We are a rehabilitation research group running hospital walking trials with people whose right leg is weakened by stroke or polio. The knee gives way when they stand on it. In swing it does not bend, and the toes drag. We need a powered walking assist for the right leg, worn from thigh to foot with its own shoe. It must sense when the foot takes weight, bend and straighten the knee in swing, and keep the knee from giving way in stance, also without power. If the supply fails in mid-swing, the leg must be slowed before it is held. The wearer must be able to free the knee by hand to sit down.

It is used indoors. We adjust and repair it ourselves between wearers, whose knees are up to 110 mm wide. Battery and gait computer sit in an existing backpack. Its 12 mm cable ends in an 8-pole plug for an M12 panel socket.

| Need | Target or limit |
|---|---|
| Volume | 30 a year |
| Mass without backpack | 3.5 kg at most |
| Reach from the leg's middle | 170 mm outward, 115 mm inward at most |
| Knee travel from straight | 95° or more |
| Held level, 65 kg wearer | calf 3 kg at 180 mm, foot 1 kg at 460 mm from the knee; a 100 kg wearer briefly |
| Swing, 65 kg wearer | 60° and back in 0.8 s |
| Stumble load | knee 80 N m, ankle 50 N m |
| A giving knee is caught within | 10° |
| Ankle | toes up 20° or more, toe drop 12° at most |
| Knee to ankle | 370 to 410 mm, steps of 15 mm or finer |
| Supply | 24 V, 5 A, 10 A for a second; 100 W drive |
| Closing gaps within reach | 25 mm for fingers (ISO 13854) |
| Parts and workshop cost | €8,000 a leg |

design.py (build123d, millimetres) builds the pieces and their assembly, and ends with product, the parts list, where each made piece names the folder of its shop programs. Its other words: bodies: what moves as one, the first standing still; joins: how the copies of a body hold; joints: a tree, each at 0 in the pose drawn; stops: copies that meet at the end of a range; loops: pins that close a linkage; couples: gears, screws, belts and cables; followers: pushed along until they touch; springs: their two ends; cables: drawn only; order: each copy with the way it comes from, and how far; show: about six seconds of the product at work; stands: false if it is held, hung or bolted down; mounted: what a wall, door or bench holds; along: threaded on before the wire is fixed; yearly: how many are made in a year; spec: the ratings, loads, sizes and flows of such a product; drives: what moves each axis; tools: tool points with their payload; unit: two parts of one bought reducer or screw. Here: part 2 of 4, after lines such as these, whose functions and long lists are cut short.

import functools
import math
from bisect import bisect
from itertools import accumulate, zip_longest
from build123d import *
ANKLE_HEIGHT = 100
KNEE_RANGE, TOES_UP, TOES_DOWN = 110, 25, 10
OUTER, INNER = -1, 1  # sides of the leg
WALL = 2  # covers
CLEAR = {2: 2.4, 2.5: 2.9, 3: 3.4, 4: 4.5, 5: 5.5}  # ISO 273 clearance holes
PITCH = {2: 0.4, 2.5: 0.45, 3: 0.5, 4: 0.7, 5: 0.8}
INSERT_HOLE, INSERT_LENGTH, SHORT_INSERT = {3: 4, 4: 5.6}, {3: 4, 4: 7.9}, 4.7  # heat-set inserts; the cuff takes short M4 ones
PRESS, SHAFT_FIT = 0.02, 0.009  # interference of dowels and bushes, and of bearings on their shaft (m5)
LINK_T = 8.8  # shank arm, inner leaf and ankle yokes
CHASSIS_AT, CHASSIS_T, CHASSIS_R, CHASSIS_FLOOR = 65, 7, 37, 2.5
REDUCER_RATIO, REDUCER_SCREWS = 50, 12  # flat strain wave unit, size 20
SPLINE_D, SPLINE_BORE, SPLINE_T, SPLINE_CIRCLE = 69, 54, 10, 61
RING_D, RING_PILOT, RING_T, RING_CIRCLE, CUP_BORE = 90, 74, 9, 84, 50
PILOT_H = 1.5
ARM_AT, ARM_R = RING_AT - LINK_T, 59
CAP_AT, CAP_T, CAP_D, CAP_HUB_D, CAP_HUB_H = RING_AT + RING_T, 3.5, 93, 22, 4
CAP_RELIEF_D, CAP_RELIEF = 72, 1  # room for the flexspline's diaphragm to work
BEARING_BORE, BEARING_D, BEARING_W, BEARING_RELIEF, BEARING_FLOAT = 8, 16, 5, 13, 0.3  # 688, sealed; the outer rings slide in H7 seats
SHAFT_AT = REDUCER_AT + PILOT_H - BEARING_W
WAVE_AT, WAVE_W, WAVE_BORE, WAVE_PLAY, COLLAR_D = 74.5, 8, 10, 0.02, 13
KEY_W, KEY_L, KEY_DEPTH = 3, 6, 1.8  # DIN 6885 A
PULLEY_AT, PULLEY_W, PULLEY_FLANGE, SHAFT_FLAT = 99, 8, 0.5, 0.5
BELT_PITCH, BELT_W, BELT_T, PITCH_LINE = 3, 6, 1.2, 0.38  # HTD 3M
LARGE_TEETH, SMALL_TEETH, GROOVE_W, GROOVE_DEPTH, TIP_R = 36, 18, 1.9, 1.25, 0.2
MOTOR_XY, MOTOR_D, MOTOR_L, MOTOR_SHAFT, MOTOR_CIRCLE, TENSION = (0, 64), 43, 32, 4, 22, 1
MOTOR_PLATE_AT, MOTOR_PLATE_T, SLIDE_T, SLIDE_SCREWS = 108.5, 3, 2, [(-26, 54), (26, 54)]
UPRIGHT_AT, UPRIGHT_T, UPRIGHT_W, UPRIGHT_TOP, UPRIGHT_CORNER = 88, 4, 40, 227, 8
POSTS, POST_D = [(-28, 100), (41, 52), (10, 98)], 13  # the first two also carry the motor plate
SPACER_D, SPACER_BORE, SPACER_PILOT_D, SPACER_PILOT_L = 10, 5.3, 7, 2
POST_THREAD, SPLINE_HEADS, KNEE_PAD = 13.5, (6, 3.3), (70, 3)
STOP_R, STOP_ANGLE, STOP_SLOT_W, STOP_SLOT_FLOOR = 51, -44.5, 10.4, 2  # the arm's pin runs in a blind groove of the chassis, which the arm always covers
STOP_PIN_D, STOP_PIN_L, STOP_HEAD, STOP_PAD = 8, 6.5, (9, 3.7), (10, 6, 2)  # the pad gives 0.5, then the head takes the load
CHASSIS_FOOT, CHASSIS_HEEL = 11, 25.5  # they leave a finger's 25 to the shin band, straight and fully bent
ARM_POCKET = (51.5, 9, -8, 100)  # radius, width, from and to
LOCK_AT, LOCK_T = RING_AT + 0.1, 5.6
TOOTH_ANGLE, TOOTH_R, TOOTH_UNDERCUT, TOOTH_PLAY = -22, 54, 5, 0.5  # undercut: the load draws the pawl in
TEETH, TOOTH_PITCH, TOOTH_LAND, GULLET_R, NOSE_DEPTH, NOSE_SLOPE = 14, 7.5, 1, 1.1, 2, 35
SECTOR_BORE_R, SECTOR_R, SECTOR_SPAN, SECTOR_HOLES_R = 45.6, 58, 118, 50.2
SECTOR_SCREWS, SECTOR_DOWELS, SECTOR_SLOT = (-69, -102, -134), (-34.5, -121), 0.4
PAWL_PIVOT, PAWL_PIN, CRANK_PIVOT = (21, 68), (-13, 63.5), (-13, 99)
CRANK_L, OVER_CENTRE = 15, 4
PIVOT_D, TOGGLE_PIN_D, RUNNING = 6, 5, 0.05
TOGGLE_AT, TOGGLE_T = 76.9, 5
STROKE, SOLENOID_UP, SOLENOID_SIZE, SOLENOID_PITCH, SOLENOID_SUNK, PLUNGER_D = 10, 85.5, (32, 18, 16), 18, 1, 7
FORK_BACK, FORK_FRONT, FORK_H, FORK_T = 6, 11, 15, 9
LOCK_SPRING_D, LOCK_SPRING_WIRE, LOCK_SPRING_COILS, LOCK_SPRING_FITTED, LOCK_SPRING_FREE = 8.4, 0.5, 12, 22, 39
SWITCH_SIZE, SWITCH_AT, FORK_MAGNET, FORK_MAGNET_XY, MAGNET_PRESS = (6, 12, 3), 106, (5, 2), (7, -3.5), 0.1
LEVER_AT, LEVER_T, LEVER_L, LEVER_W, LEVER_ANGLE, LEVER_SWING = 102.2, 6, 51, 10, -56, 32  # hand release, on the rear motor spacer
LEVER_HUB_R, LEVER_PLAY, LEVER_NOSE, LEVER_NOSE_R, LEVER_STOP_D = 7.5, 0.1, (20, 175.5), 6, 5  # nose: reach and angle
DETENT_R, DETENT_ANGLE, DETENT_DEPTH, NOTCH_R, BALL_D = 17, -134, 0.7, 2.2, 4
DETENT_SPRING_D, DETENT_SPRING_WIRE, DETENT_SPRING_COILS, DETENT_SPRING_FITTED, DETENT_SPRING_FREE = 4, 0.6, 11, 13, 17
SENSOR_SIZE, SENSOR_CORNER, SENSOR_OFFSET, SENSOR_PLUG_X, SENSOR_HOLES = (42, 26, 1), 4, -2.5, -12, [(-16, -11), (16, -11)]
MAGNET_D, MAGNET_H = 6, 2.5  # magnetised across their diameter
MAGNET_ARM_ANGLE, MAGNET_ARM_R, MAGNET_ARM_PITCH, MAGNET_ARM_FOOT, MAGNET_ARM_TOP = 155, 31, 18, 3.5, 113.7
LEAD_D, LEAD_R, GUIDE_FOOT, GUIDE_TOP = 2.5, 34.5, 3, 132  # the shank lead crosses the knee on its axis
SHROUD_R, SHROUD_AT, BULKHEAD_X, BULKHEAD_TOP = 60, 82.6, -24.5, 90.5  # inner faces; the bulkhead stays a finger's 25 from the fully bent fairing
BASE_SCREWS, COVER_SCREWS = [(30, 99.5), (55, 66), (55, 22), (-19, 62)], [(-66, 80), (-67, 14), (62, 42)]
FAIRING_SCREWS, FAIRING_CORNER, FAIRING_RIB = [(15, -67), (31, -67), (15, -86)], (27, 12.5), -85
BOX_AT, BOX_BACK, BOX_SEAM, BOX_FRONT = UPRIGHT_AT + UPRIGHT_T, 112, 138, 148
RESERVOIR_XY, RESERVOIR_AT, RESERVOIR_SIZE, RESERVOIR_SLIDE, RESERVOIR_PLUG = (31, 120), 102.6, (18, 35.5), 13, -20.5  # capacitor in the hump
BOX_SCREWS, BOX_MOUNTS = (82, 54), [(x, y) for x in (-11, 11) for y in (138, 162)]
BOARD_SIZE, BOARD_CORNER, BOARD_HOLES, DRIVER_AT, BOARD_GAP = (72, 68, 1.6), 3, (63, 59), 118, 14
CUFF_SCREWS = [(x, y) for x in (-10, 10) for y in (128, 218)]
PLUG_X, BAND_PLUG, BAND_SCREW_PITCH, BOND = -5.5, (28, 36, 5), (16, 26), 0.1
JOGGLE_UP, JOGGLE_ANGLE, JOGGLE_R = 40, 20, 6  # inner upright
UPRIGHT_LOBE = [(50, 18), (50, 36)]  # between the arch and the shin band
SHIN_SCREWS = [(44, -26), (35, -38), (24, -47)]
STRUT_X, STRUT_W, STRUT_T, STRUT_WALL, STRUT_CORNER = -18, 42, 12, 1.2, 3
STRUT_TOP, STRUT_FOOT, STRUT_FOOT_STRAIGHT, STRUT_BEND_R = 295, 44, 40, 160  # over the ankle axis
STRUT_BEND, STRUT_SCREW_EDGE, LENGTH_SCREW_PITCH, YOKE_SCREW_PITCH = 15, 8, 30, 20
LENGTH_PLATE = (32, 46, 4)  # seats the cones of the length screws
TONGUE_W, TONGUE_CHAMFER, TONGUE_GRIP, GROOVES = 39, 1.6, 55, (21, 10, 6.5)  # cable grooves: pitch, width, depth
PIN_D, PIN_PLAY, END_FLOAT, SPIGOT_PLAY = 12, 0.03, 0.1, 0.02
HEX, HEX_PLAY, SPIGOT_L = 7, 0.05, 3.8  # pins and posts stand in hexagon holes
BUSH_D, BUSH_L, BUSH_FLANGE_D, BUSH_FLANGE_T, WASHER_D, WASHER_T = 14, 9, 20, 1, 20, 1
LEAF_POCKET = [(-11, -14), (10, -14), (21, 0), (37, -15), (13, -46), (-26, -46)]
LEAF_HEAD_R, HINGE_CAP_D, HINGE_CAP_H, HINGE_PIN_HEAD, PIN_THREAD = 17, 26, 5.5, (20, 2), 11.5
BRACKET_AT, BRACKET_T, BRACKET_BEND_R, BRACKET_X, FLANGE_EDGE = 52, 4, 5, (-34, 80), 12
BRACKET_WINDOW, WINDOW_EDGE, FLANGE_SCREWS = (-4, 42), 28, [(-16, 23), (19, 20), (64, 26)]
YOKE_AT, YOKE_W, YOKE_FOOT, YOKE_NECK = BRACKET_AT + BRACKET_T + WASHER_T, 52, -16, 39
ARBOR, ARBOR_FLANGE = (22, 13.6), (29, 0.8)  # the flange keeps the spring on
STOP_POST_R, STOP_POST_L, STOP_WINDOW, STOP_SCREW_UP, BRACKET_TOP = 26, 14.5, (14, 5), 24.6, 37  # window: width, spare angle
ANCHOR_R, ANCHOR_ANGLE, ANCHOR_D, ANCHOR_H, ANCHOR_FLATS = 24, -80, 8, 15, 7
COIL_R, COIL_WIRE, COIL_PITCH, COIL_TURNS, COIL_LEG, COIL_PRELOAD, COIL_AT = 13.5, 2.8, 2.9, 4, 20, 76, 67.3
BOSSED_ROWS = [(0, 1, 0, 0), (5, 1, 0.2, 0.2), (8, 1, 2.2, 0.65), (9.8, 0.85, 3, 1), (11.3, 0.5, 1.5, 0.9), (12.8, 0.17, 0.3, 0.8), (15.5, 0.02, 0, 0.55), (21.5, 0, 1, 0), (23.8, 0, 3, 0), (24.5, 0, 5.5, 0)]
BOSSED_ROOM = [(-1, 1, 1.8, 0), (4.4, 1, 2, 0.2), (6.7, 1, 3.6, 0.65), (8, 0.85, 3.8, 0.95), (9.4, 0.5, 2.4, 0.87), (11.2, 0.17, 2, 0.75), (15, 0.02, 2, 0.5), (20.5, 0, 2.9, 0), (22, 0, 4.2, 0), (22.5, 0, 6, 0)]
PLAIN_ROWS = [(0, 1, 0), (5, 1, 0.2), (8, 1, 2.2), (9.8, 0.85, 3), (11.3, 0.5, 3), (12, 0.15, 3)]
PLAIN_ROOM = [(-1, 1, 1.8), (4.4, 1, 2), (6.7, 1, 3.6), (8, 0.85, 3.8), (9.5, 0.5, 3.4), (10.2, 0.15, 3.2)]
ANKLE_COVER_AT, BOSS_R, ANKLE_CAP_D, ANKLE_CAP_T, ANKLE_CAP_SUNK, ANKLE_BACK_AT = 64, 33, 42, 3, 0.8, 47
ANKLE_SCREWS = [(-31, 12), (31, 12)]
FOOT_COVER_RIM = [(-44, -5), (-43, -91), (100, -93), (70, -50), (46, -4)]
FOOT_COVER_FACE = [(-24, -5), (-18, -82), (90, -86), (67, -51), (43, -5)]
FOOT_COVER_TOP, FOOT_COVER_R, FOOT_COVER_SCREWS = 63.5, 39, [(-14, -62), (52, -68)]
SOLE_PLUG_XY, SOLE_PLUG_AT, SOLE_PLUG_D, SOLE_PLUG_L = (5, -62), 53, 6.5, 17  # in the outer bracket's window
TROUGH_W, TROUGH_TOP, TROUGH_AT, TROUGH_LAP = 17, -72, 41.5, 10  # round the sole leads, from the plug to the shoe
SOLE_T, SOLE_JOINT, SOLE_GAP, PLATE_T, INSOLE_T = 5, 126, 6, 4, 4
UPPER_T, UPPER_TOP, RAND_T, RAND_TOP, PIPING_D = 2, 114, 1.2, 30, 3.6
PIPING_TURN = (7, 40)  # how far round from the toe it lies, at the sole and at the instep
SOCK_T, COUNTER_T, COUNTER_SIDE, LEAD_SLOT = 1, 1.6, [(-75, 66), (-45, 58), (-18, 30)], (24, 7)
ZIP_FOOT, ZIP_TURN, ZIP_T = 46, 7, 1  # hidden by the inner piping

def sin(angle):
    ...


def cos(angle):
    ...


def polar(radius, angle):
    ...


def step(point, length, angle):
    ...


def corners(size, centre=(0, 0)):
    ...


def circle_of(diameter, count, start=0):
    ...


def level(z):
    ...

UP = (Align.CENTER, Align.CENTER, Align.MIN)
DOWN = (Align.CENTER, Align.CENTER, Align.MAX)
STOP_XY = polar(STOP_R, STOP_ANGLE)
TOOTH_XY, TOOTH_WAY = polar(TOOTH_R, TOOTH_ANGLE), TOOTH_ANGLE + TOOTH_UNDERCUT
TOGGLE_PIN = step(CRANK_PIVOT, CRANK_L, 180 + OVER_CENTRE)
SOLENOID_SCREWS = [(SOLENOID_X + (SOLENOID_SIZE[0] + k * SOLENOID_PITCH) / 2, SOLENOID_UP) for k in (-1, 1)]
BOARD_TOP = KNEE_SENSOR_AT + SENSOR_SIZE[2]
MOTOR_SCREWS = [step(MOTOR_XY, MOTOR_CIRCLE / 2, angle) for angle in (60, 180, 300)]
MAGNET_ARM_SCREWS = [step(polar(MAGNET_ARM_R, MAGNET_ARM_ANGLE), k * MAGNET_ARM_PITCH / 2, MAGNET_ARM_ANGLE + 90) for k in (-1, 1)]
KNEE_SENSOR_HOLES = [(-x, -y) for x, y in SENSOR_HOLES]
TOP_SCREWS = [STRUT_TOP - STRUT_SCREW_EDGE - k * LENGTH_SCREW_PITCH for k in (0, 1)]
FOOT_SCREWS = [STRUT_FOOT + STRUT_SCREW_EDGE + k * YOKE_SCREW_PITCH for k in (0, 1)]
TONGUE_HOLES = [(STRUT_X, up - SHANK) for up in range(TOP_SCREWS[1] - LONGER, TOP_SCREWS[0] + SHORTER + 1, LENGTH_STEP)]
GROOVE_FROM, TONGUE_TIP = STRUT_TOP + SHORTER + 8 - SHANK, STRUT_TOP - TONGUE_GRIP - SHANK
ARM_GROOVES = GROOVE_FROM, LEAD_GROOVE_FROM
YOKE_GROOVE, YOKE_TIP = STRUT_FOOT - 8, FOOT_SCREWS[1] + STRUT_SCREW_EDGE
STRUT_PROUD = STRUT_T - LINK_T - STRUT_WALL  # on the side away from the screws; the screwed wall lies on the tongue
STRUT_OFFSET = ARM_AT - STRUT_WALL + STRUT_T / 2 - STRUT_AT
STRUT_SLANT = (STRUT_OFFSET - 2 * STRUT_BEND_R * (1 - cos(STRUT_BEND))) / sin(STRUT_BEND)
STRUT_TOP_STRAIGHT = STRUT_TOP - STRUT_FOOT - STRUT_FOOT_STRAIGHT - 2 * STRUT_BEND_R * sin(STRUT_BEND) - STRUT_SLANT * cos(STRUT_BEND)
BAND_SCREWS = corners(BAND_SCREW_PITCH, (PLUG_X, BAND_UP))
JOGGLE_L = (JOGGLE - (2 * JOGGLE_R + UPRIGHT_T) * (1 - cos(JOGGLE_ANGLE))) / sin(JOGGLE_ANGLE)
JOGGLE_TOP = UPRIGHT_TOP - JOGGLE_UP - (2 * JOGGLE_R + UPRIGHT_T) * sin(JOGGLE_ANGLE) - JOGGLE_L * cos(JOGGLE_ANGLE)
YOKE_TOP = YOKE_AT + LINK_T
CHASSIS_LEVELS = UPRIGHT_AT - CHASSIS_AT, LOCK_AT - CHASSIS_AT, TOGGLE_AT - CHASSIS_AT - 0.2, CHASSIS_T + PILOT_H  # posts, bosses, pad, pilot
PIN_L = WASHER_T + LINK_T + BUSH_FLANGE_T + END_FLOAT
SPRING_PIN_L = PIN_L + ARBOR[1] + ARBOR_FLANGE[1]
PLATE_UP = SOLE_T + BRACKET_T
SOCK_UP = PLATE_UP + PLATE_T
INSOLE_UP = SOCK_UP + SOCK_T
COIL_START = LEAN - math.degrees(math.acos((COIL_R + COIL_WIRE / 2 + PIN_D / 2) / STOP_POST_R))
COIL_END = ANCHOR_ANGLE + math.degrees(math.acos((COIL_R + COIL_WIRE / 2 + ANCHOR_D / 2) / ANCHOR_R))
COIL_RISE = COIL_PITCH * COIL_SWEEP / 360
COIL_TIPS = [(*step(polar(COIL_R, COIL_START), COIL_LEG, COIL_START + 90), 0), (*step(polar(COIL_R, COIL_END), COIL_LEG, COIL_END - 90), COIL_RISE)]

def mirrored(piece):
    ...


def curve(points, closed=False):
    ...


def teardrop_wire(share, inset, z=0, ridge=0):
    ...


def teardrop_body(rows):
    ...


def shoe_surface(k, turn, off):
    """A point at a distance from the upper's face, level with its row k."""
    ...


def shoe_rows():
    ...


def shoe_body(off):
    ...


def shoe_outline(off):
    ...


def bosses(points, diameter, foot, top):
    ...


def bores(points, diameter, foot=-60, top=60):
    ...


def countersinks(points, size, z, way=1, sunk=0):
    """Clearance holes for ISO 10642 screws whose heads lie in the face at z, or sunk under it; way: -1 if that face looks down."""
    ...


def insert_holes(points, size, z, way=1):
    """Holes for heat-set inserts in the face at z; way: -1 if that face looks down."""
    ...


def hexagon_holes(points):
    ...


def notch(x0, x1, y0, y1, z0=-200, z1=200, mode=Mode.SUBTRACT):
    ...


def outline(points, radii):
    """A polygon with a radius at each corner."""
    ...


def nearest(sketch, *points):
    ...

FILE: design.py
def make_strut():
    """Its origin at its lower end; it curves out toward -Y."""
    with BuildPart() as strut:
        with BuildLine(Plane.YZ) as path:
            foot = Line((0, 0), (0, STRUT_FOOT_STRAIGHT))
            out = JernArc(foot @ 1, foot % 1, STRUT_BEND_R, STRUT_BEND)
            slant = Line(out @ 1, out @ 1 + (out % 1) * STRUT_SLANT)
            back = JernArc(slant @ 1, slant % 1, STRUT_BEND_R, -STRUT_BEND)
            Line(back @ 1, back @ 1 + (back % 1) * STRUT_TOP_STRAIGHT)
        with BuildSketch():
            RectangleRounded(STRUT_W, STRUT_T, STRUT_CORNER)
            RectangleRounded(STRUT_W - 2 * STRUT_WALL, STRUT_T - 2 * STRUT_WALL, STRUT_CORNER - STRUT_WALL, mode=Mode.SUBTRACT)
        sweep(path=path.line)
        with Locations(Rot(90, 0, 0)):
            bores([(0, up - STRUT_FOOT) for up in FOOT_SCREWS], CLEAR[5], 0, STRUT_T)
            bores([(0, up - STRUT_FOOT) for up in TOP_SCREWS], CLEAR[5], STRUT_OFFSET - STRUT_T, STRUT_OFFSET)
    return strut.part


def make_length_plate():
    """Bonded on the strut's wall. The cones of two countersunk screws centre in it without play."""
    with BuildPart() as plate:
        with BuildSketch():
            RectangleRounded(*LENGTH_PLATE[:2], 8)
        extrude(amount=LENGTH_PLATE[2])
        countersinks(length_plate_holes(), 5, LENGTH_PLATE[2])
    return plate.part


def length_plate_holes():
    return [(0, k * LENGTH_SCREW_PITCH / 2) for k in (-1, 1)]


# Ankle covers, drawn for the outer side
def ankle_cover(rows, room):
    yoke = YOKE_TOP - ANKLE_COVER_AT
    with BuildPart() as cover:
        add(teardrop_body(rows))
        with BuildPart(mode=Mode.SUBTRACT):  # two bosses are left standing in the room
            add(teardrop_body(room))
            bores(ANKLE_SCREWS, 7.4, yoke)
        insert_holes(ANKLE_SCREWS, 3, yoke, -1)
        notch(STRUT_X - STRUT_W / 2 - 0.5, STRUT_X + STRUT_W / 2 + 0.5, STRUT_FOOT - 0.5, 100, z1=yoke + STRUT_WALL + 0.8)
    return cover.part


def make_outer_ankle_cover():
    with BuildPart() as cover:
        add(ankle_cover(BOSSED_ROWS, BOSSED_ROOM))
        bores([(0, 0)], ANKLE_CAP_D + 1, BOSSED_ROWS[-1][0] - ANKLE_CAP_SUNK)
        bores([(0, 0)], ANKLE_CAP_D - 6)
    return cover.part


def make_inner_ankle_cover():
    return mirrored(ankle_cover(PLAIN_ROWS, PLAIN_ROOM))


def make_ankle_cap():
    with BuildPart() as cap:
        Cylinder(ANKLE_CAP_D / 2, ANKLE_CAP_T, align=UP)
        fillet(cap.edges().sort_by(Axis.Z)[-1], 1.8)
        bosses([(0, 0)], ANKLE_CAP_D - 6.4, -1, 0)
        bores([(0, 0)], ANKLE_CAP_D - 10, -1, 1)
    return cap.part


@functools.cache
def make_outer_ankle_back():
    rim, yoke = ANKLE_COVER_AT - ANKLE_BACK_AT - 0.2, YOKE_AT - ANKLE_BACK_AT
    with BuildPart() as back:
        with BuildSketch():
            add(Face(teardrop_wire(1, 0.5)))
        extrude(amount=rim)
        with BuildSketch(level(1.6)):
            add(Face(teardrop_wire(1, 2.2)))
        extrude(amount=rim, mode=Mode.SUBTRACT)
        notch(-60, 60, -60, 12, z0=1.6)  # the foot cover swings here
        notch(0, 60, -60, STOP_SCREW_UP, z0=BRACKET_AT - ANKLE_BACK_AT - 0.5)
        notch(-60, 60, -60, -14)
        notch(STRUT_X - STRUT_W / 2 - 0.5, STRUT_X + STRUT_W / 2 + 0.5, STRUT_FOOT - 0.5, 100, z0=yoke - STRUT_PROUD - 0.5)
        notch(-60, 60, STOP_SCREW_UP - 1.8, STOP_SCREW_UP + 1.8, z0=yoke + LINK_T / 2 - 1.8)  # way for the key to the stop screws
        with BuildSketch():  # ribs from the bosses to the rim
            for start, end in zip(ANKLE_SCREWS * 2, ((-33, 89), (2, 71), (-44, 16), (35, 26))):
                SlotCenterPoint([(a + b) / 2 for a, b in zip(start, end)], end, 2.4)
            add(Face(teardrop_wire(1, 1.2)), mode=Mode.INTERSECT)
        extrude(amount=yoke - STRUT_PROUD - 0.5)
        bosses(ANKLE_SCREWS, 10, 0, yoke)
        bores(ANKLE_SCREWS, CLEAR[3])
        bores(ANKLE_SCREWS, 6, top=yoke - 3.4)
    return back.part


def make_inner_ankle_back():
    return mirrored(make_outer_ankle_back())


def foot_cover_body(inset):
    """Rises from its rim to its face on a quarter ellipse. With an inset, the room under it."""
    top, sections = FOOT_COVER_TOP - BRACKET_AT - inset, []
    for angle in range(0, 79, 13):
        share = (1 - cos(angle)) / (1 - cos(78))
        points = [(x0 + (x1 - x0) * share, y0 + (y1 - y0) * share) for (x0, y0), (x1, y1) in zip(FOOT_COVER_RIM, FOOT_COVER_FACE)]
        wire = outline(points, [4, 12, 4, 150, 4]).wire()
        sections.append((wire.offset_2d(-inset) if inset else wire).translate((0, 0, (top + inset) * sin(angle) / sin(78) - inset)))
    return Solid.make_loft(sections)


@functools.cache
def foot_cover():
    with BuildPart() as cover:
        add(foot_cover_body(0))
        add(foot_cover_body(1.8), mode=Mode.SUBTRACT)
        bores([(0, 0)], 2 * FOOT_COVER_R)
        notch(BRACKET_X[0] - 0.5, BRACKET_X[1] + 0.5, -ANKLE_HEIGHT, -80, z1=BRACKET_T + 0.5)
        bosses(FOOT_COVER_SCREWS, 8, BRACKET_T, FOOT_COVER_TOP - BRACKET_AT - 1)
        insert_holes(FOOT_COVER_SCREWS, 3, BRACKET_T, -1)
    return cover.part


def lead_trough():
    """Reaches through the bracket's window and laps onto the heel sole, so that the sole leads are shut in from below and from both sides."""
    under, shoe, top = SOLE_T + BOND - ANKLE_HEIGHT, TROUGH_AT - BRACKET_AT, FOOT_COVER_TOP - BRACKET_AT
    middle, floor = Plane.YZ.offset(SOLE_PLUG_XY[0]), under + WALL
    with BuildPart() as trough:
        with BuildSketch(middle):
            Polygon((under, shoe - TROUGH_LAP), (under, 0), (under + 4, 4.5), (under + 7, 7), (under + 13, top - 1), (TROUGH_TOP, top - 1), (TROUGH_TOP, shoe), (floor, shoe), (floor, shoe - TROUGH_LAP), align=None)
        extrude(amount=TROUGH_W / 2, both=True)
        with BuildSketch(middle):
            Polygon((floor, shoe), (floor, -1), (floor + 6, 5), (floor + 6, top), (TROUGH_TOP, top), (TROUGH_TOP, shoe), align=None)
        extrude(amount=TROUGH_W / 2 - WALL, both=True, mode=Mode.SUBTRACT)
    return trough.part


def make_outer_foot_cover():
    (x, y), axis = SOLE_PLUG_XY, SOLE_PLUG_AT - BRACKET_AT
    with BuildPart() as cover:
        add(foot_cover())
        add(lead_trough())
        notch(x - 5, x + 5, y + 2, y + SOLE_PLUG_L - 3, axis, FOOT_COVER_TOP - BRACKET_AT - 1, Mode.ADD)  # saddle for the sole's socket
        with Locations(Pos(x, y, axis) * Rot(-90, 0, 0)):
            bores([(0, 0)], SOLE_PLUG_D + 0.1, 0, SOLE_PLUG_L)
    return cover.part


def make_inner_foot_cover():
    return mirrored(foot_cover())


# Shoe; its pieces have their origin on the floor under the ankle
def lasted(inside, outside, top):
    with BuildPart() as skin:
        add(shoe_body(outside))
        notch(-100, 220, -80, 80, PLATE_UP, top, Mode.INTERSECT)
        add(shoe_body(inside), mode=Mode.SUBTRACT)
    return skin.part


def piping_turn(k):
    last = max(i for i, row in enumerate(shoe_rows()) if row[0] < UPPER_TOP - 6)
    return PIPING_TURN[0] + (PIPING_TURN[1] - PIPING_TURN[0]) * (k / last) ** 1.3


def along_zip(half_turn, inside, outside):
    """A strip under the inner piping, from the collar down to the toes."""
    sections = []
    for k, row in enumerate(shoe_rows()):
        if row[0] > ZIP_FOOT:
            back, face = ([shoe_surface(k, piping_turn(k) + j * half_turn, off) for j in (-1, 0, 1)] for off in (inside, outside))
            sections.append(Wire([curve(back), Edge.make_line(back[-1], face[-1]), curve(face[::-1]), Edge.make_line(face[0], back[0])]))
    return Solid.make_loft(sections)


def make_shoe_upper():  # opens from the collar to the toes along its zip; the knife cut is drawn shut
    return lasted(-UPPER_T, 0, UPPER_TOP)


def make_shoe_sock():
    """Sewn into the upper all round, and cemented on the foot plate."""
    with BuildPart() as sock:
        extrude(shoe_body(-UPPER_T).intersect(level(SOCK_UP)).faces()[0].translate((0, 0, -SOCK_UP)), SOCK_T, dir=(0, 0, 1))
        with BuildSketch(), Locations((SOLE_PLUG_XY[0], -24)):  # way for the sole leads and their plug
            SlotOverall(LEAD_SLOT[0] / 2, LEAD_SLOT[1], rotation=90)
        extrude(amount=SOCK_T, mode=Mode.SUBTRACT)
    return sock.part


def make_heel_counter():
    with BuildPart() as counter:
        add(shoe_body(-UPPER_T - BOND))
        with BuildSketch(Plane.XZ):
            Polygon(*COUNTER_SIDE, *((x, INSOLE_UP) for x, _ in COUNTER_SIDE[::-2]), align=None)
        extrude(amount=50, both=True, mode=Mode.INTERSECT)
        with BuildPart(mode=Mode.SUBTRACT):  # a flange is left, which lies on the sock
            add(shoe_body(-UPPER_T - BOND - COUNTER_T))
            notch(-100, 220, -80, 80, z1=INSOLE_UP + 1)
        extrude(shoe_outline(-UPPER_T - 8), UPPER_TOP, dir=(0, 0, 1), mode=Mode.SUBTRACT)
    return counter.part


def make_shoe_rand():
    return lasted(0, RAND_T, RAND_TOP)


def piping(side):
    rows = [k for k, row in enumerate(shoe_rows()) if PLATE_UP < row[0] < UPPER_TOP - 6]
    turns = [side * piping_turn(k) for k in rows]
    path = curve([shoe_surface(k, turn, PIPING_D / 2 + RAND_T * (shoe_rows()[k][0] < RAND_TOP + 6)) for k, turn in zip(rows, turns)])
    with BuildPart() as cord:
        with BuildSketch(Plane(path @ 0, z_dir=path % 0)):
            Circle(PIPING_D / 2)
        sweep(path=path)
    return cord.part


def sole_layer(off, thickness, x0=-100, x1=220):
    with BuildPart() as layer:
        extrude(shoe_outline(off), thickness, dir=(0, 0, 1))
        notch(x0, x1, -80, 80, mode=Mode.INTERSECT)
    return layer.part


def make_heel_sole():
    with BuildPart() as sole:
        add(sole_layer(RAND_T, SOLE_T, x1=SOLE_JOINT - SOLE_GAP / 2))
        bores([(x, side * y) for x, y in FLANGE_SCREWS for side in (OUTER, INNER)], 9.5)  # the shoe comes off through these
    return sole.part


def make_toe_sole():
    return sole_layer(RAND_T, SOLE_T, x0=SOLE_JOINT + SOLE_GAP / 2)


def make_midsole():
    with BuildPart() as midsole:
        add(sole_layer(RAND_T, BRACKET_T))
        for side in (OUTER, INNER):  # for the brackets' flanges
            notch(BRACKET_X[0] - 0.5, BRACKET_X[1] + 0.5, *sorted((side * (FLANGE_EDGE - 0.5), side * 80)))
    return midsole.part


def make_foot_plate():
    with BuildPart() as plate:
        add(sole_layer(-UPPER_T - 0.8, PLATE_T, x1=SOLE_JOINT - SOLE_GAP / 2))
        with BuildSketch():
            with Locations(*[(34, y) for y in (-7, 7)]):
                SlotOverall(96, 8)
            with Locations(*[(x, side * y) for x, y in ((42, 25), (98, 28)) for side in (OUTER, INNER)]):
                SlotOverall(28, 12)
            with Locations((SOLE_PLUG_XY[0], -32)):  # way for the sole leads
                SlotOverall(*LEAD_SLOT, rotation=90)
        extrude(amount=PLATE_T, mode=Mode.SUBTRACT)
        bores([(x, side * y) for x, y in FLANGE_SCREWS for side in (OUTER, INNER)], 4)
    return plate.part


def make_toe_pad():
    return sole_layer(-UPPER_T - 0.8, PLATE_T, x0=SOLE_JOINT - SOLE_GAP / 2 + 1)


def make_insole():
    return sole_layer(-UPPER_T - COUNTER_T, INSOLE_T)


# Knee drive; its pieces have their origin on the knee axis
def arc_slot(radius, width, start, end):
    with BuildSketch() as slot:
        SlotArc(Edge.make_three_point_arc(*(polar(radius, angle) for angle in (start, (start + end) / 2, end))), width)
    return slot.sketch


def stop_groove():
    short = math.degrees((STOP_SLOT_W - STOP_PAD[0]) / 2 / STOP_R)
    return arc_slot(STOP_R, STOP_SLOT_W, STOP_ANGLE + short, STOP_ANGLE + KNEE_RANGE - short)


def chassis_pocket():
    return outline([(-1, 61), (-1, 87), (17, 87), (17, 78), (11, 74), (11, 61)], 3.5)


def make_chassis():
    post, boss, pad, pilot = CHASSIS_LEVELS
    (x, y), rear, reach = POSTS[0], BULKHEAD_X - WALL, ARM_R + 1
    with BuildPart() as chassis:
        with BuildSketch() as plan:
            Circle(reach)
            Polygon((0, CHASSIS_HEEL), (0, reach), (-reach, reach), (-reach, CHASSIS_HEEL), align=None, mode=Mode.INTERSECT)
            add(outline([(rear, 0), (rear, y - 14), (x - 7, y - 6), (x - 7, y + 7), (15, y + 7), (23.5, 81), (35, 75), (48.5, 56), (58, CHASSIS_FOOT), (0, CHASSIS_FOOT)], [0, 6, 6, 6.5, 8, 6.5, 10, 20, 6, 0]))
            Circle(CHASSIS_R)
            fillet(nearest(plan, (35, CHASSIS_FOOT), (rear, reach - 6)), 6)
            fillet(nearest(plan, (-reach, CHASSIS_HEEL), (rear, CHASSIS_HEEL)), 4.5)
        extrude(amount=CHASSIS_T)
        with BuildSketch(level(CHASSIS_FLOOR)):
            add(chassis_pocket())
        extrude(amount=CHASSIS_T, mode=Mode.SUBTRACT)
        with BuildSketch(level(STOP_SLOT_FLOOR)):  # groove of the stop pin
            add(stop_groove())
        extrude(amount=CHASSIS_T, mode=Mode.SUBTRACT)
        bosses([(0, 0)], SPLINE_BORE - SPIGOT_PLAY, 0, pilot)
        with BuildSketch(level(CHASSIS_FLOOR)):
            Circle(SPLINE_BORE / 2 - 3)
            Circle(BEARING_D / 2 + 3, mode=Mode.SUBTRACT)
        extrude(amount=pilot, mode=Mode.SUBTRACT)
        with BuildSketch():  # keeps the toggle link on its pins
            with Locations((CRANK_PIVOT[0] + 2, PAWL_PIN[1] + 10)):
                SlotCenterToCenter(10, 11, rotation=90)
        extrude(amount=pad)
        bosses([PAWL_PIVOT], 12, 0, boss)
        with BuildSketch():  # the crank's boss runs into the rear post
            SlotCenterPoint([(a + b) / 2 for a, b in zip(POSTS[0], CRANK_PIVOT)], CRANK_PIVOT, 12)
        extrude(amount=boss)
        bosses(POSTS, POST_D, 0, post)
        bores([(0, 0)], BEARING_D, pilot - BEARING_W)
        bores([(0, 0)], BEARING_RELIEF, CHASSIS_FLOOR)
        bores([PAWL_PIVOT, CRANK_PIVOT], PIVOT_D - PRESS)
        bores(POSTS, 5, post - POST_THREAD)
        bores(POSTS, 5 - PITCH[5], post - POST_THREAD - 3 * PITCH[5])
        bores(circle_of(SPLINE_CIRCLE, REDUCER_SCREWS), CLEAR[3])
        bores(circle_of(SPLINE_CIRCLE, REDUCER_SCREWS), SPLINE_HEADS[0], top=SPLINE_HEADS[1])
    return chassis.part

def make_stop_pin():
    """Its origin under the head; the pad sits on the neck above it."""
    with BuildPart() as pin:
        bosses([(0, 0)], STOP_PIN_D + 2 * PRESS, -STOP_PIN_L, 0)
        bosses([(0, 0)], STOP_HEAD[0], 0, STOP_HEAD[1])
        bosses([(0, 0)], STOP_PAD[1], 0, STOP_HEAD[1] + STOP_PAD[2])
        chamfer([pin.edges().sort_by(Axis.Z)[k] for k in (0, -1)], 0.4)
    return pin.part


def tongue(tip, root):
    """The corners of the tongue that slides in a strut, from its front root round to its rear root."""
    front, rear = STRUT_X + TONGUE_W / 2, STRUT_X - TONGUE_W / 2
    return [(front, root), (front, tip), (rear, tip), (rear, root)]


def tongue_grooves(roots, tip):
    """The two cable grooves of a tongue, from their roots, rear and front, out past its tip."""
    pitch, width, _ = GROOVES
    past = tip + math.copysign(width, tip)
    with BuildSketch() as grooves:
        for k, root in zip((-1, 1), roots):
            with Locations((STRUT_X + k * pitch / 2, (root + past) / 2)):
                SlotOverall(abs(past - root), width, rotation=90)
    return grooves.sketch


def link_plate(plan, roots, tip):
    """Arm, leaf or yoke: a plate whose edges are chamfered to enter a strut, with two cable grooves along its tongue."""
    grooves, depth = tongue_grooves(roots, tip), GROOVES[2]
    with BuildPart() as plate:
        extrude(plan, LINK_T, dir=(0, 0, 1))
        chamfer([edge for edge in plate.edges() if edge.bounding_box().size.Z < 0.01], TONGUE_CHAMFER)
        with BuildSketch(level(LINK_T - depth)):
            add(grooves)
        extrude(amount=depth, mode=Mode.SUBTRACT)
    return plate.part


def make_shank_arm():
    (x0, y0), (x1, _), (_, y1), edge = *FAIRING_SCREWS, 5
    with BuildSketch() as plan:
        Circle(ARM_R)
        add(outline(tongue(TONGUE_TIP, 0), [0, 4, 4, 0]))
        add(outline([(x0 - edge, 0), (x0 - edge, y1 - edge), (x0 + edge / 2, y1 - edge), (x1 + edge, y0 - edge / 2), (x1 + edge, 0)], [0, 4, 4, 4, 0]))  # ear for the fairing, outside the shroud
        fillet(nearest(plan, *((x, -math.sqrt(ARM_R ** 2 - x ** 2)) for x in (STRUT_X - TONGUE_W / 2, STRUT_X + TONGUE_W / 2, x0 - edge, x1 + edge))), 3.5)
    with BuildPart() as arm:
        add(link_plate(plan.sketch, ARM_GROOVES, TONGUE_TIP))
        with BuildSketch(level(LINK_T - GROOVES[2])):  # saves weight, inside the shroud
            add(arc_slot(*ARM_POCKET))
        extrude(amount=LINK_T, mode=Mode.SUBTRACT)
        bores([STOP_XY], STOP_PIN_D)
        bores([(0, 0)], RING_PILOT)
        bores([*circle_of(RING_CIRCLE, REDUCER_SCREWS), *(polar(SECTOR_HOLES_R, angle) for angle in SECTOR_SCREWS)], 3)
        bores([polar(SECTOR_HOLES_R, angle) for angle in SECTOR_DOWELS], 4 - PRESS)
        bores(FAIRING_SCREWS, CLEAR[3])
        bores(SHIN_SCREWS, CLEAR[4])
        bores(TONGUE_HOLES, 5)
    return arm.part


def make_reducer_cap():
    """Piloted on the rim of the unit's rigid flange; it touches neither diaphragm nor cup."""
    with BuildPart() as cap:
        bosses([(0, 0)], CAP_D, -PILOT_H, CAP_T)
        chamfer(cap.edges().sort_by(Axis.Z)[-1], 0.5)
        bosses([(0, 0)], CAP_HUB_D, 0, CAP_T + CAP_HUB_H)
        bores([(0, 0)], RING_D, top=0)
        bores([(0, 0)], CAP_RELIEF_D, top=CAP_RELIEF)
        bores([(0, 0)], BEARING_D, top=CAP_RELIEF + BEARING_W + BEARING_FLOAT)
        chamfer([cap.edges().filter_by(GeomType.CIRCLE).filter_by(lambda e: abs(2 * e.radius - d) < 0.01).sort_by(Axis.Z)[0] for d in (RING_D, BEARING_D)], 0.3)
        bores([(0, 0)], BEARING_RELIEF)
        bores(circle_of(RING_CIRCLE, REDUCER_SCREWS), CLEAR[3])
        bores(MAGNET_ARM_SCREWS, 3)
    return cap.part


def shaft_steps():
    """Diameter and upper level of each step of the input shaft."""
    return [(BEARING_BORE + SHAFT_FIT, SHAFT_AT + BEARING_W), (WAVE_BORE - WAVE_PLAY, WAVE_AT + WAVE_W), (COLLAR_D, WAVE_AT + WAVE_W + 4), (WAVE_BORE, CAP_AT + CAP_RELIEF),
            (BEARING_BORE + SHAFT_FIT, CAP_AT + CAP_RELIEF + BEARING_W), (BEARING_BORE - 0.02, PULLEY_AT + PULLEY_W)]


def make_input_shaft():
    with BuildPart() as shaft:
        foot = SHAFT_AT
        for diameter, top in shaft_steps():
            bosses([(0, 0)], diameter, foot - SHAFT_AT, top - SHAFT_AT)
            foot = top
        chamfer([shaft.edges().sort_by(Axis.Z)[k] for k in (0, -1)], 0.4)
        with BuildSketch(Plane.XZ.offset(KEY_DEPTH - WAVE_BORE / 2)), Locations((0, WAVE_AT + WAVE_W / 2 - SHAFT_AT)):
            SlotOverall(KEY_L, KEY_W, rotation=90)
        extrude(amount=-KEY_W, mode=Mode.SUBTRACT)
        notch(-5, 5, BEARING_BORE / 2 - SHAFT_FLAT, 10, z0=PULLEY_AT - SHAFT_AT)
    return shaft.part


def pulley_radius(teeth):
    return round(teeth * BELT_PITCH / 2 / math.pi - PITCH_LINE, 2)


def toothed(teeth):
    with BuildSketch() as rim:
        Circle(pulley_radius(teeth))
        with PolarLocations(pulley_radius(teeth) - GROOVE_DEPTH + 2, teeth):
            SlotOverall(4, GROOVE_W, mode=Mode.SUBTRACT)
        fillet(rim.vertices().filter_by(lambda v: math.hypot(v.X, v.Y) > pulley_radius(teeth) - 0.01), TIP_R)
    return rim.sketch


def make_large_pulley():
    with BuildPart() as pulley:
        extrude(toothed(LARGE_TEETH), PULLEY_W - 2 * PULLEY_FLANGE)
        bores([(0, 0)], BEARING_BORE)
        with Locations(Pos(0, 0, PULLEY_W / 2 - PULLEY_FLANGE) * Rot(-90, 0, 0)):  # set screw onto the shaft's flat
            bores([(0, 0)], 3, 0, 20)
    return pulley.part


def make_outer_upright():
    half, rear, (x, y), ear = UPRIGHT_W / 2, BULKHEAD_X + 0.5, POSTS[0], 7.5
    with BuildPart() as upright:
        with BuildSketch():
            add(outline([(-half, UPRIGHT_TOP), (-half, y + ear), (x - ear, y + ear), (x - ear, y - ear), (rear, y - ear), (rear, 54), (-14, 50), (24, 46),
                         (50, 14), (61, 14), (61, 72), (50, 78), (50, 94), (38, 104.5), (half, 104.5), (half, UPRIGHT_TOP)],
                        [UPRIGHT_CORNER, 6, 7, 7, 2, 5, 20, 40, 4, 4, 5, 3, 4, 4, 3, UPRIGHT_CORNER]))
            with Locations((TOGGLE_PIN[0] + STROKE / 2 + 0.5, SOLENOID_UP)):  # window for the toggle pin; its rear edge is the stop past centre
                RectangleRounded(STROKE + TOGGLE_PIN_D + 1, 11, 2.5, mode=Mode.SUBTRACT)
            with Locations((0, 140)):
                SlotOverall(52, 10, rotation=90, mode=Mode.SUBTRACT)
            with Locations(COVER_SCREWS[2]):  # way for the driver
                Circle(5, mode=Mode.SUBTRACT)
        extrude(amount=UPRIGHT_T)
        bores(POSTS[:2], SPACER_PILOT_D)
        bores(POSTS[2:], CLEAR[5])
        bores([PAWL_PIVOT, CRANK_PIVOT], PIVOT_D + RUNNING)
        countersinks(SOLENOID_SCREWS, 3, 0, -1, SOLENOID_SUNK)
        bores(BASE_SCREWS, 3)
        bores(BOX_MOUNTS, 4)
        countersinks([*CUFF_SCREWS, *BAND_SCREWS], 4, UPRIGHT_T)
    return upright.part


def make_motor_plate():
    """Located by the spacers' pilots, so that the knee board stays on the axis. Its rear arm keeps the release lever down."""
    (x, y), ear = POSTS[0], 6.5
    with BuildPart() as plate:
        with BuildSketch():
            add(outline([(-21, 6.5), (-21, 38), (x - ear, 50), (x - ear, y + ear), (x + ear, y + ear), (x + ear, 86), (-10, 76), (24, 76), (48, 58), (48, 45), (21, 38), (21, 6.5)], [3, 10, 8, 6, 6, 8, 0, 10, 5, 5, 8, 3]))
            Circle(9.5, mode=Mode.SUBTRACT)
            with Locations((0, 29)):
                RectangleRounded(28, 22, 5, mode=Mode.SUBTRACT)
            with Locations(step(MOTOR_XY, 15, 0)):  # for the pulley and the motor's screws
                SlotCenterToCenter(30, MOTOR_CIRCLE + 9, rotation=90, mode=Mode.SUBTRACT)
        extrude(amount=MOTOR_PLATE_T)
        bores(POSTS[:2], SPACER_PILOT_D)
        bores(SLIDE_SCREWS, 4)
        bores(KNEE_SENSOR_HOLES, 2.5)
    return plate.part


def make_motor_slide():
    """Carries the motor, and slides under its own two screws to tension the belt."""
    (x, y), top = SLIDE_SCREWS[1], MOTOR_XY[1] + MOTOR_CIRCLE / 2 + 2
    with BuildPart() as slide:
        with BuildSketch():
            add(outline([(-x - 5.5, y - 7), (x + 5.5, y - 7), (x + 5.5, y + 5), (x - 5, top), (5 - x, top), (-x - 5.5, y + 5)], 4))
            with Locations(*SLIDE_SCREWS):
                SlotCenterToCenter(2 * TENSION, CLEAR[4], rotation=90, mode=Mode.SUBTRACT)
        extrude(amount=SLIDE_T)
        bores([MOTOR_XY], MOTOR_SHAFT + 2)
        bores(MOTOR_SCREWS, CLEAR[3])
    return slide.part


def make_motor_spacer():
    length = MOTOR_PLATE_AT - BOX_AT
    with BuildPart() as spacer:
        bosses([(0, 0)], SPACER_PILOT_D - SPIGOT_PLAY, -SPACER_PILOT_L, length + SPACER_PILOT_L)
        chamfer(spacer.edges().filter_by(GeomType.CIRCLE), 0.3)
        bosses([(0, 0)], SPACER_D, 0, length)
        bores([(0, 0)], SPACER_BORE)
    return spacer.part


def make_magnet_arm():
    """Reaches from the reducer's cap over the pulley, and holds the magnet on the knee axis."""
    top = MAGNET_ARM_TOP - CAP_AT - CAP_T
    with BuildPart() as arm:
        with Locations(Rot(0, 0, -MAGNET_ARM_ANGLE)):
            notch(-MAGNET_ARM_PITCH / 2 - 3.6, MAGNET_ARM_PITCH / 2 + 3.6, MAGNET_ARM_R - 4, MAGNET_ARM_R + 4, 0, MAGNET_ARM_FOOT, Mode.ADD)
            notch(-5, 5, MAGNET_ARM_R - 4, MAGNET_ARM_R + 2, 0, top, Mode.ADD)
            notch(-5, 5, 0, MAGNET_ARM_R, top - 5, top, Mode.ADD)
            notch(-3.5, 3.5, MAGNET_ARM_R, LEAD_R + 3, top - 7, top, Mode.ADD)  # clip that grips the shank lead
            notch(0.05 - LEAD_D / 2, LEAD_D / 2 - 0.05, LEAD_R - LEAD_D / 2, LEAD_R + 4, top - 7, top)
        bosses([(0, 0)], 11, top - 5, top)
        bores([(0, 0)], MAGNET_D + 0.2, top - MAGNET_H)
        countersinks(MAGNET_ARM_SCREWS, 3, MAGNET_ARM_FOOT)
    return arm.part


def make_lead_guide():
    """Stands on the knee board's screws, and holds the shank lead on the knee axis, where it only twists."""
    top = GUIDE_TOP - BOARD_TOP
    with BuildPart() as guide:
        bosses(KNEE_SENSOR_HOLES, 6.4, 0, 1.5)
        bosses(KNEE_SENSOR_HOLES, 7.6, 1.5, top)
        with BuildSketch(level(top)):
            for point in KNEE_SENSOR_HOLES:
                SlotCenterPoint([v / 2 for v in point], point, 3)
            Circle(LEAD_D / 2 + 2.5)
        extrude(amount=-4)
        bores([(0, 0)], LEAD_D + 0.5)
        notch(0.3 - LEAD_D / 2, LEAD_D / 2 - 0.3, 0, 5)  # the lead is pressed in from the side
        bores(KNEE_SENSOR_HOLES, CLEAR[2.5])
        bores(KNEE_SENSOR_HOLES, 5, GUIDE_FOOT)
    return guide.part


def make_knee_pad():
    with BuildPart() as pad:
        Cylinder(KNEE_PAD[0] / 2, KNEE_PAD[1], align=UP)
    return pad.part


# Knee lock, drawn locked about the knee axis
def make_lock_sector():
    """The first tooth locks the straight knee; the others catch a bent one, and let it straighten."""
    end, tip = TOOTH_ANGLE - SECTOR_SPAN, step(TOOTH_XY, SECTOR_R - TOOTH_R + 1, TOOTH_WAY)
    heel = Vector(polar(SECTOR_R, TOOTH_ANGLE + TOOTH_PITCH - math.degrees(TOOTH_LAND / SECTOR_R)))
    gullet = outline([tip, TOOTH_XY, tuple(heel + (heel - Vector(TOOTH_XY)) / 4)[:2]], [0, GULLET_R, 0])
    with BuildPart() as sector:
        with BuildSketch() as plan:
            Circle(SECTOR_R)
            Circle(SECTOR_BORE_R, mode=Mode.SUBTRACT)
            Polygon(step(TOOTH_XY, -20, TOOTH_WAY), step(TOOTH_XY, 20, TOOTH_WAY), (-90, 60), polar(130, end), (0, 0), align=None, mode=Mode.INTERSECT)
            fillet(nearest(plan, polar(SECTOR_R, end), polar(SECTOR_BORE_R, end)), 2)
            with PolarLocations(0, TEETH, TOOTH_PITCH, TEETH * TOOTH_PITCH):
                add(gullet, mode=Mode.SUBTRACT)
        extrude(amount=LOCK_T)
        countersinks([polar(SECTOR_HOLES_R, angle) for angle in SECTOR_SCREWS], 3, LOCK_T)
        bores([polar(SECTOR_HOLES_R, SECTOR_DOWELS[0])], 4)
        with BuildSketch(), Locations(polar(SECTOR_HOLES_R, SECTOR_DOWELS[1])):  # a slot toward the first dowel takes up the error in their distance
            SlotOverall(4 + SECTOR_SLOT, 4, rotation=-sum(SECTOR_DOWELS) / 2)
        extrude(amount=LOCK_T, mode=Mode.SUBTRACT)
    return sector.part


def make_lock_pawl():
    nose = step(step(TOOTH_XY, TOOTH_PLAY, TOOTH_WAY + 90), -NOSE_DEPTH, TOOTH_WAY)
    with BuildPart() as pawl:
        with BuildSketch():
            add(outline([nose, step(nose, 9, TOOTH_WAY), (-17.5, 69), (28, 75.5), (28, 61), step(nose, 10, TOOTH_ANGLE + 90 - NOSE_SLOPE)], [GULLET_R + 0.1, 3, 5, 7, 7, 6]))
        extrude(amount=LOCK_T)
        bores([PAWL_PIVOT], PIVOT_D + RUNNING)
        bores([PAWL_PIN], TOGGLE_PIN_D - PRESS)
    return pawl.part


def make_lock_crank():
    """The upper toggle link."""
    x, y = CRANK_PIVOT
    with BuildPart() as crank:
        with BuildSketch():
            add(outline([(x + 6.5, y + 6.2), (x + 4, y - CRANK_L - 5), (x - 6, y - CRANK_L - 5), (x - 6.2, y + 6.2)], [5.5, 4.5, 4.5, 5.5]))
        extrude(amount=LOCK_T)
        bores([CRANK_PIVOT], PIVOT_D + RUNNING)
        bores([TOGGLE_PIN], TOGGLE_PIN_D - PRESS)
    return crank.part


def make_lock_link():
    with BuildPart() as link:
        with BuildSketch():
            SlotCenterPoint([(a + b) / 2 for a, b in zip(PAWL_PIN, TOGGLE_PIN)], TOGGLE_PIN, 2 * TOGGLE_PIN_D)
        extrude(amount=TOGGLE_T)
        bores([PAWL_PIN, TOGGLE_PIN], TOGGLE_PIN_D + RUNNING)
    return link.part


def make_release_fork():
    """On the solenoid's plunger; the toggle pin runs in its slot."""
    with BuildPart() as fork:
        with BuildSketch():
            with Locations(((FORK_FRONT - FORK_BACK) / 2, 0)):
                RectangleRounded(FORK_FRONT + FORK_BACK, FORK_H, 2)
            SlotCenterToCenter(4.6, TOGGLE_PIN_D + 0.1, rotation=90, mode=Mode.SUBTRACT)
        extrude(amount=FORK_T)
        with Locations(Pos(0, 0, FORK_T / 2) * Rot(0, 90, 0)):
            bores([(0, 0)], 3, 2, FORK_FRONT)
        bores([FORK_MAGNET_XY], FORK_MAGNET[0] - MAGNET_PRESS, FORK_T - FORK_MAGNET[1])
    return fork.part


def make_lock_spring():
    """The room that the coil spring takes on the plunger."""
    return ring(LOCK_SPRING_D, LOCK_SPRING_D - 2 * LOCK_SPRING_WIRE, LOCK_SPRING_FITTED)


def make_release_lever():
    """Drawn about its pivot. Pressed down behind the pod, its nose pushes the fork through its stroke, and the detent keeps it there.

    The hand needs 8 N for the detent, and about 45 N to free a bent knee that bears 40 N m.
    """
    reach, nose = LEVER_NOSE
    with BuildPart() as lever:
        with BuildSketch() as plan:
            Circle(DETENT_R)
            Polygon((0, 0), *(polar(3 * DETENT_R, angle) for angle in (LEVER_ANGLE, DETENT_ANGLE, nose)), align=None, mode=Mode.INTERSECT)
            Circle(LEVER_HUB_R)
            for length, angle, width in ((LEVER_L, LEVER_ANGLE, LEVER_W), (reach, nose, 2 * LEVER_NOSE_R)):
                SlotCenterPoint(polar(length / 2, angle), polar(length, angle), width)
            fillet(nearest(plan, polar(DETENT_R, LEVER_ANGLE - 17), polar(DETENT_R, nose + 21), polar(LEVER_HUB_R, LEVER_ANGLE + 42), polar(LEVER_HUB_R, nose - 53)), 2.5)
            with Locations(*[polar(DETENT_R - DETENT_DEPTH + NOTCH_R, DETENT_ANGLE + turn) for turn in (0, LEVER_SWING)]):
                Circle(NOTCH_R, mode=Mode.SUBTRACT)
        extrude(amount=LEVER_T)
        bores([(0, 0)], SPACER_D + LEVER_PLAY)
    return lever.part


def make_detent_spring():
    """The room that the coil spring takes behind the ball; it presses with 12 N."""
    return ring(DETENT_SPRING_D, DETENT_SPRING_D - 2 * DETENT_SPRING_WIRE, DETENT_SPRING_FITTED)


# Inner knee hinge and ankles
def inner_upright_foot():
    half = UPRIGHT_W / 2
    return outline([(-half, JOGGLE_UP), (-half, -LEAF_HEAD_R), (half, -LEAF_HEAD_R), (half, 6), *UPRIGHT_LOBE, (half, UPRIGHT_LOBE[1][1]), (half, JOGGLE_UP)], [0, LEAF_HEAD_R, LEAF_HEAD_R, 6, 5, 5, 3, 0])


def make_inner_upright():
    """It steps out from the knee to the cuff, toward -Z."""
    middle = JOGGLE_R + UPRIGHT_T / 2
    with BuildPart() as upright:
        with BuildLine(Plane.YZ) as path:
            out = JernArc((JOGGLE_UP, UPRIGHT_T / 2), (1, 0), middle, -JOGGLE_ANGLE)
            slant = Line(out @ 1, out @ 1 + (out % 1) * JOGGLE_L)
            back = JernArc(slant @ 1, slant % 1, middle, JOGGLE_ANGLE)
            Line(back @ 1, back @ 1 + (back % 1) * JOGGLE_TOP)
        with BuildSketch(Plane.XZ.offset(-JOGGLE_UP)), Locations((0, UPRIGHT_T / 2)):
            Rectangle(UPRIGHT_W, UPRIGHT_T)
        sweep(path=path.line)
        fillet(upright.edges().filter_by(Axis.Z).sort_by(Axis.Y)[-2:], UPRIGHT_CORNER)
        extrude(inner_upright_foot(), UPRIGHT_T, dir=(0, 0, 1))
        hexagon_holes([(0, 0)])
        bores([*CUFF_SCREWS, *BAND_SCREWS], CLEAR[4])
    return upright.part


def make_inner_leaf():
    """The shank's half of the inner knee hinge; its grooves and its pocket face the wearer."""
    plan = outline([(-11, LEAF_HEAD_R), (11, LEAF_HEAD_R), (52, -19), (52, -33), (29, -56), *tongue(TONGUE_TIP, -56)], [14, 14, 6, 8, 6, 3.5, 4, 4, 30])
    with BuildPart() as leaf:
        add(link_plate(plan, [GROOVE_FROM] * 2, TONGUE_TIP))
        with BuildSketch(level(LINK_T - GROOVES[2])):
            add(outline(LEAF_POCKET, 4))
        extrude(amount=LINK_T, mode=Mode.SUBTRACT)
        chamfer(leaf.faces().sort_by(Axis.Z)[-1].inner_wires()[0].edges(), 0.5)  # the pocket's rim
        bores([(0, 0)], BUSH_D - PRESS)
        bores(SHIN_SCREWS, CLEAR[4])
        bores(TONGUE_HOLES, 5)
    return leaf.part


def make_hinge_cap():
    with BuildPart() as cap:
        Cylinder(HINGE_CAP_D / 2, HINGE_CAP_H, align=UP)
        fillet(cap.edges().sort_by(Axis.Z)[-1], 3)
        bores([(0, 0)], HINGE_PIN_HEAD[0] + 2, top=HINGE_CAP_H - 1.6)
    return cap.part


def shoulder_pin(length, *heads):
    """Its hexagon spigot lies in a sheet below z = 0, and an M5 screw draws the shoulder down."""
    with BuildPart() as pin:
        with BuildSketch():
            RegularPolygon((HEX - HEX_PLAY) / 2, 6, major_radius=False)
        extrude(amount=-SPIGOT_L)
        bosses([(0, 0)], PIN_D - PIN_PLAY, 0, length)
        for diameter, height in heads:
            bosses([(0, 0)], diameter, length, length := length + height)
        chamfer(pin.edges().sort_by(Axis.Z)[-1], 0.3)
        bores([(0, 0)], 5, top=PIN_THREAD - SPIGOT_L)
        bores([(0, 0)], 5 - PITCH[5], top=PIN_THREAD - SPIGOT_L + 3 * PITCH[5])
    return pin.part


def make_hinge_pin():
    return shoulder_pin(PIN_L, HINGE_PIN_HEAD)


def make_spring_pin():
    """The outer ankle's pin: its head is the spring's arbor, and holds the magnet."""
    with BuildPart() as pin:
        add(shoulder_pin(PIN_L, ARBOR, ARBOR_FLANGE))
        bores([(0, 0)], MAGNET_D + 0.1, SPRING_PIN_L - MAGNET_H)
    return pin.part


def make_stop_post():
    return shoulder_pin(STOP_POST_L)


def make_ankle_yoke():
    half, (ear_x, ear_y), (width, spare) = YOKE_W / 2, ANKLE_SCREWS[1], STOP_WINDOW
    front, tip_front, tip_rear, rear = tongue(YOKE_TIP, YOKE_NECK)
    ear = [(half, -1), (ear_x + 5.5, ear_y - 4), (ear_x + 5.5, ear_y + 4), (half, ear_y + 5.5)]
    plan = outline([(half - 5, YOKE_FOOT), *ear, (half, STOP_SCREW_UP + 7), (half - 12, YOKE_NECK), front, tip_front, tip_rear, (rear[0], ear_y - 6), (-half - 3, -1), (5 - half, YOKE_FOOT)],
                   [5, 6, 3, 3, 3.5, 4, 6, 3.5, 4, 4, 6, 6, 5])
    with BuildPart() as yoke:
        add(link_plate(plan, [YOKE_GROOVE] * 2, YOKE_TIP))
        with BuildSketch():  # window for the stop post
            add(arc_slot(STOP_POST_R, width, -TOES_UP - spare, TOES_DOWN + spare))
        extrude(amount=LINK_T, mode=Mode.SUBTRACT)
        bores([(0, 0)], BUSH_D - PRESS)
        bores([polar(ANCHOR_R, ANCHOR_ANGLE)], 5)
        bores(SENSOR_HOLES, 2.5)
        bores(ANKLE_SCREWS, CLEAR[3])
        bores([(STRUT_X, up) for up in FOOT_SCREWS], 5)
        with Locations(Pos(0, STOP_SCREW_UP, LINK_T / 2) * Rot(0, 90, 0)):
            bores([(0, 0)], 5, rear[0], half)
    return yoke.part


def make_ankle_spring():
    start, end = (*polar(COIL_R, COIL_START), 0), (*polar(COIL_R, COIL_END), COIL_RISE)
    coil = Edge.make_helix(COIL_PITCH, COIL_RISE, COIL_R).rotate(Axis.Z, 90 - COIL_START)
    with BuildPart() as spring:
        with BuildLine() as path:
            Line(COIL_TIPS[0], start)
            add(coil)
            Line(end, COIL_TIPS[1])
        with BuildSketch(Plane(path.line @ 0, z_dir=path.line % 0)):
            Circle(COIL_WIRE / 2)
        sweep(path=path.line)
    return spring.part


def bracket_plan():
    """The foot bracket from the side, down to the floor."""
    (rear, front), (window_rear, window_front) = BRACKET_X, BRACKET_WINDOW
    with BuildSketch() as plan:
        add(outline([(rear, -ANKLE_HEIGHT), (rear, -50), (-10, BRACKET_TOP), (11, BRACKET_TOP), (15, -12), (front, -78), (front, -ANKLE_HEIGHT)], [0, 40, 10, 10, 50, 6, 0]))
        add(outline([(window_rear, -ANKLE_HEIGHT), (window_rear, -18), (window_front, -72), (window_front, -ANKLE_HEIGHT)], [0, 5, 8, 0]), mode=Mode.SUBTRACT)
    return plan.sketch


@functools.cache
def make_outer_foot_bracket():
    under, edge = SOLE_T - ANKLE_HEIGHT, FLANGE_EDGE - BRACKET_AT
    with BuildPart() as bracket:
        with BuildSketch(Plane.YZ) as profile:
            Polygon((40, 0), (40, BRACKET_T), (under, BRACKET_T), (under, edge), (under + BRACKET_T, edge), (under + BRACKET_T, 0), align=None)
            fillet(nearest(profile, (under + BRACKET_T, 0)), BRACKET_BEND_R)
            fillet(nearest(profile, (under, BRACKET_T)), BRACKET_BEND_R + BRACKET_T)
        extrude(amount=100, both=True)
        extrude(bracket_plan(), 60, both=True, mode=Mode.INTERSECT)
        notch(*BRACKET_WINDOW, under, under + BRACKET_T, edge, WINDOW_EDGE - BRACKET_AT, Mode.ADD)
        hexagon_holes([(0, 0), (0, STOP_POST_R)])
        bores(FOOT_COVER_SCREWS, CLEAR[3])
        with Locations(Pos(0, under, -BRACKET_AT) * Rot(90, 0, 0)):
            bores(FLANGE_SCREWS, CLEAR[4], -BRACKET_T - 1, 1)
            countersinks(FLANGE_SCREWS, 4, 0)
    return bracket.part


def make_inner_foot_bracket():
    return mirrored(make_outer_foot_bracket())


# Circuit boards
def board(size, corner, holes, screw, offset=0):
    with BuildPart() as bare:
        with BuildSketch(), Locations((0, offset)):
            RectangleRounded(*size[:2], corner)
        extrude(amount=size[2])
        bores(holes, screw + 0.2)
    return bare.part


def make_driver_board():
    return board(BOARD_SIZE, BOARD_CORNER, corners(BOARD_HOLES), 3)


def make_control_board():
    return board(BOARD_SIZE, BOARD_CORNER, corners(BOARD_HOLES), 3)


def make_knee_board():
    return board(SENSOR_SIZE, SENSOR_CORNER, SENSOR_HOLES, 2.5, SENSOR_OFFSET)


def make_ankle_board():
    return board(SENSOR_SIZE, SENSOR_CORNER, SENSOR_HOLES, 2.5, SENSOR_OFFSET)


# Bought parts
@functools.cache
def ring(outside, inside, length):
    with BuildPart() as part:
        Cylinder(outside / 2, length, align=UP)
        if inside:
            bores([(0, 0)], inside)
    return part.part


@functools.cache
def screw(kind, size, length):
    """ISO 4762 "cap", ISO 7380 "button" or "flanged", ISO 10642 "sunk" or ISO 4026 "set"."""
    r, tip, key = size / 2, 0.12 * size, {2.5: 2, 3: 2.5, 4: 3, 5: 4}[size] * (1 if kind == "cap" else 0.8 if kind != "set" else 0.6)
    wide = {"cap": {2.5: 4.5, 3: 5.5, 4: 7, 5: 8.5}[size], "button": 1.9 * size, "flanged": 2.36 * size, "sunk": 2.24 * size, "set": size}[kind] / 2
    head = {"cap": [(r, 0), (wide, 0), (wide, 0.9 * size), (0.9 * wide, size)], "button": [(r, 0), (wide, 0), (wide, 0.08 * size), (0.8 * wide, 0.33 * size), (0.45 * wide, 0.55 * size)],
            "flanged": [(r, 0), (wide, 0), (wide, 0.2 * size), (0.72 * wide, 0.2 * size), (0.6 * wide, 0.4 * size), (0.36 * wide, 0.55 * size)], "sunk": [(r, r - wide), (wide, 0)], "set": [(r, 0)]}[kind]
    with BuildPart() as part:
        with BuildSketch(Plane.XZ):
            Polygon((0, -length), (r - tip, -length), (r, tip - length), *head, (0, head[-1][1]), align=None)
        revolve(axis=Axis.Z)
        with BuildSketch(level(head[-1][1])):
            RegularPolygon(key / 2, 6, major_radius=False)
        extrude(amount=-0.4 * size, mode=Mode.SUBTRACT)
    return part.part


@functools.cache
def insert(size, length=None):
    """As melted in: the knurl that stands out beyond its hole is left off."""
    with BuildPart() as part:
        Cylinder(INSERT_HOLE[size] / 2, length or INSERT_LENGTH[size], align=DOWN)
        bores([(0, 0)], size)
    return part.part


@functools.cache
def dowel(diameter, length):
    with BuildPart() as part:
        Cylinder(diameter / 2, length, align=UP)
        chamfer(part.edges().filter_by(GeomType.CIRCLE), diameter / 10)
    return part.part


@functools.cache
def rivet(grip):
    with BuildPart() as part:
        with BuildSketch(Plane.XZ):
            Polygon((0, 1.8), (1.5, 1.4), (2.6, 0), (1.5, 0), (1.5, -grip), (2.6, -grip), (1.5, -grip - 1.4), (0, -grip - 1.8), align=None)
        revolve(axis=Axis.Z)
    return part.part


@functools.cache
def standoff(size, across, height, stud):
    """Male below z = 0, and female at the top."""
    with BuildPart() as part:
        with BuildSketch():
            RegularPolygon(across / 2, 6, major_radius=False)
        extrude(amount=height)
        bosses([(0, 0)], size, -stud, 0)
        bores([(0, 0)], size, height - 7)
    return part.part


def spring_anchor():
    with BuildPart() as part:
        Cylinder(ANCHOR_D / 2, ANCHOR_H, align=UP)
        chamfer(part.edges().sort_by(Axis.Z)[-1], 0.6)
        for way in (-1, 1):  # flats for a spanner
            notch(-5, 5, *sorted((way * ANCHOR_FLATS / 2, way * 5)), 2, 7)
        bosses([(0, 0)], 5, -7, 0)
    return part.part


def ball():
    with BuildPart() as part:
        Sphere(BALL_D / 2)
    return part.part


def reservoir():
    with BuildPart() as part:
        Cylinder(RESERVOIR_SIZE[0] / 2, RESERVOIR_SIZE[1], align=UP)
        fillet(part.edges().filter_by(GeomType.CIRCLE), 0.8)
    return part.part


@functools.cache
def bush():
    with BuildPart() as part:
        Cylinder(BUSH_FLANGE_D / 2, BUSH_FLANGE_T, align=UP)
        bosses([(0, 0)], BUSH_D, BUSH_FLANGE_T - BUSH_L, 0)
        bores([(0, 0)], PIN_D)
    return part.part
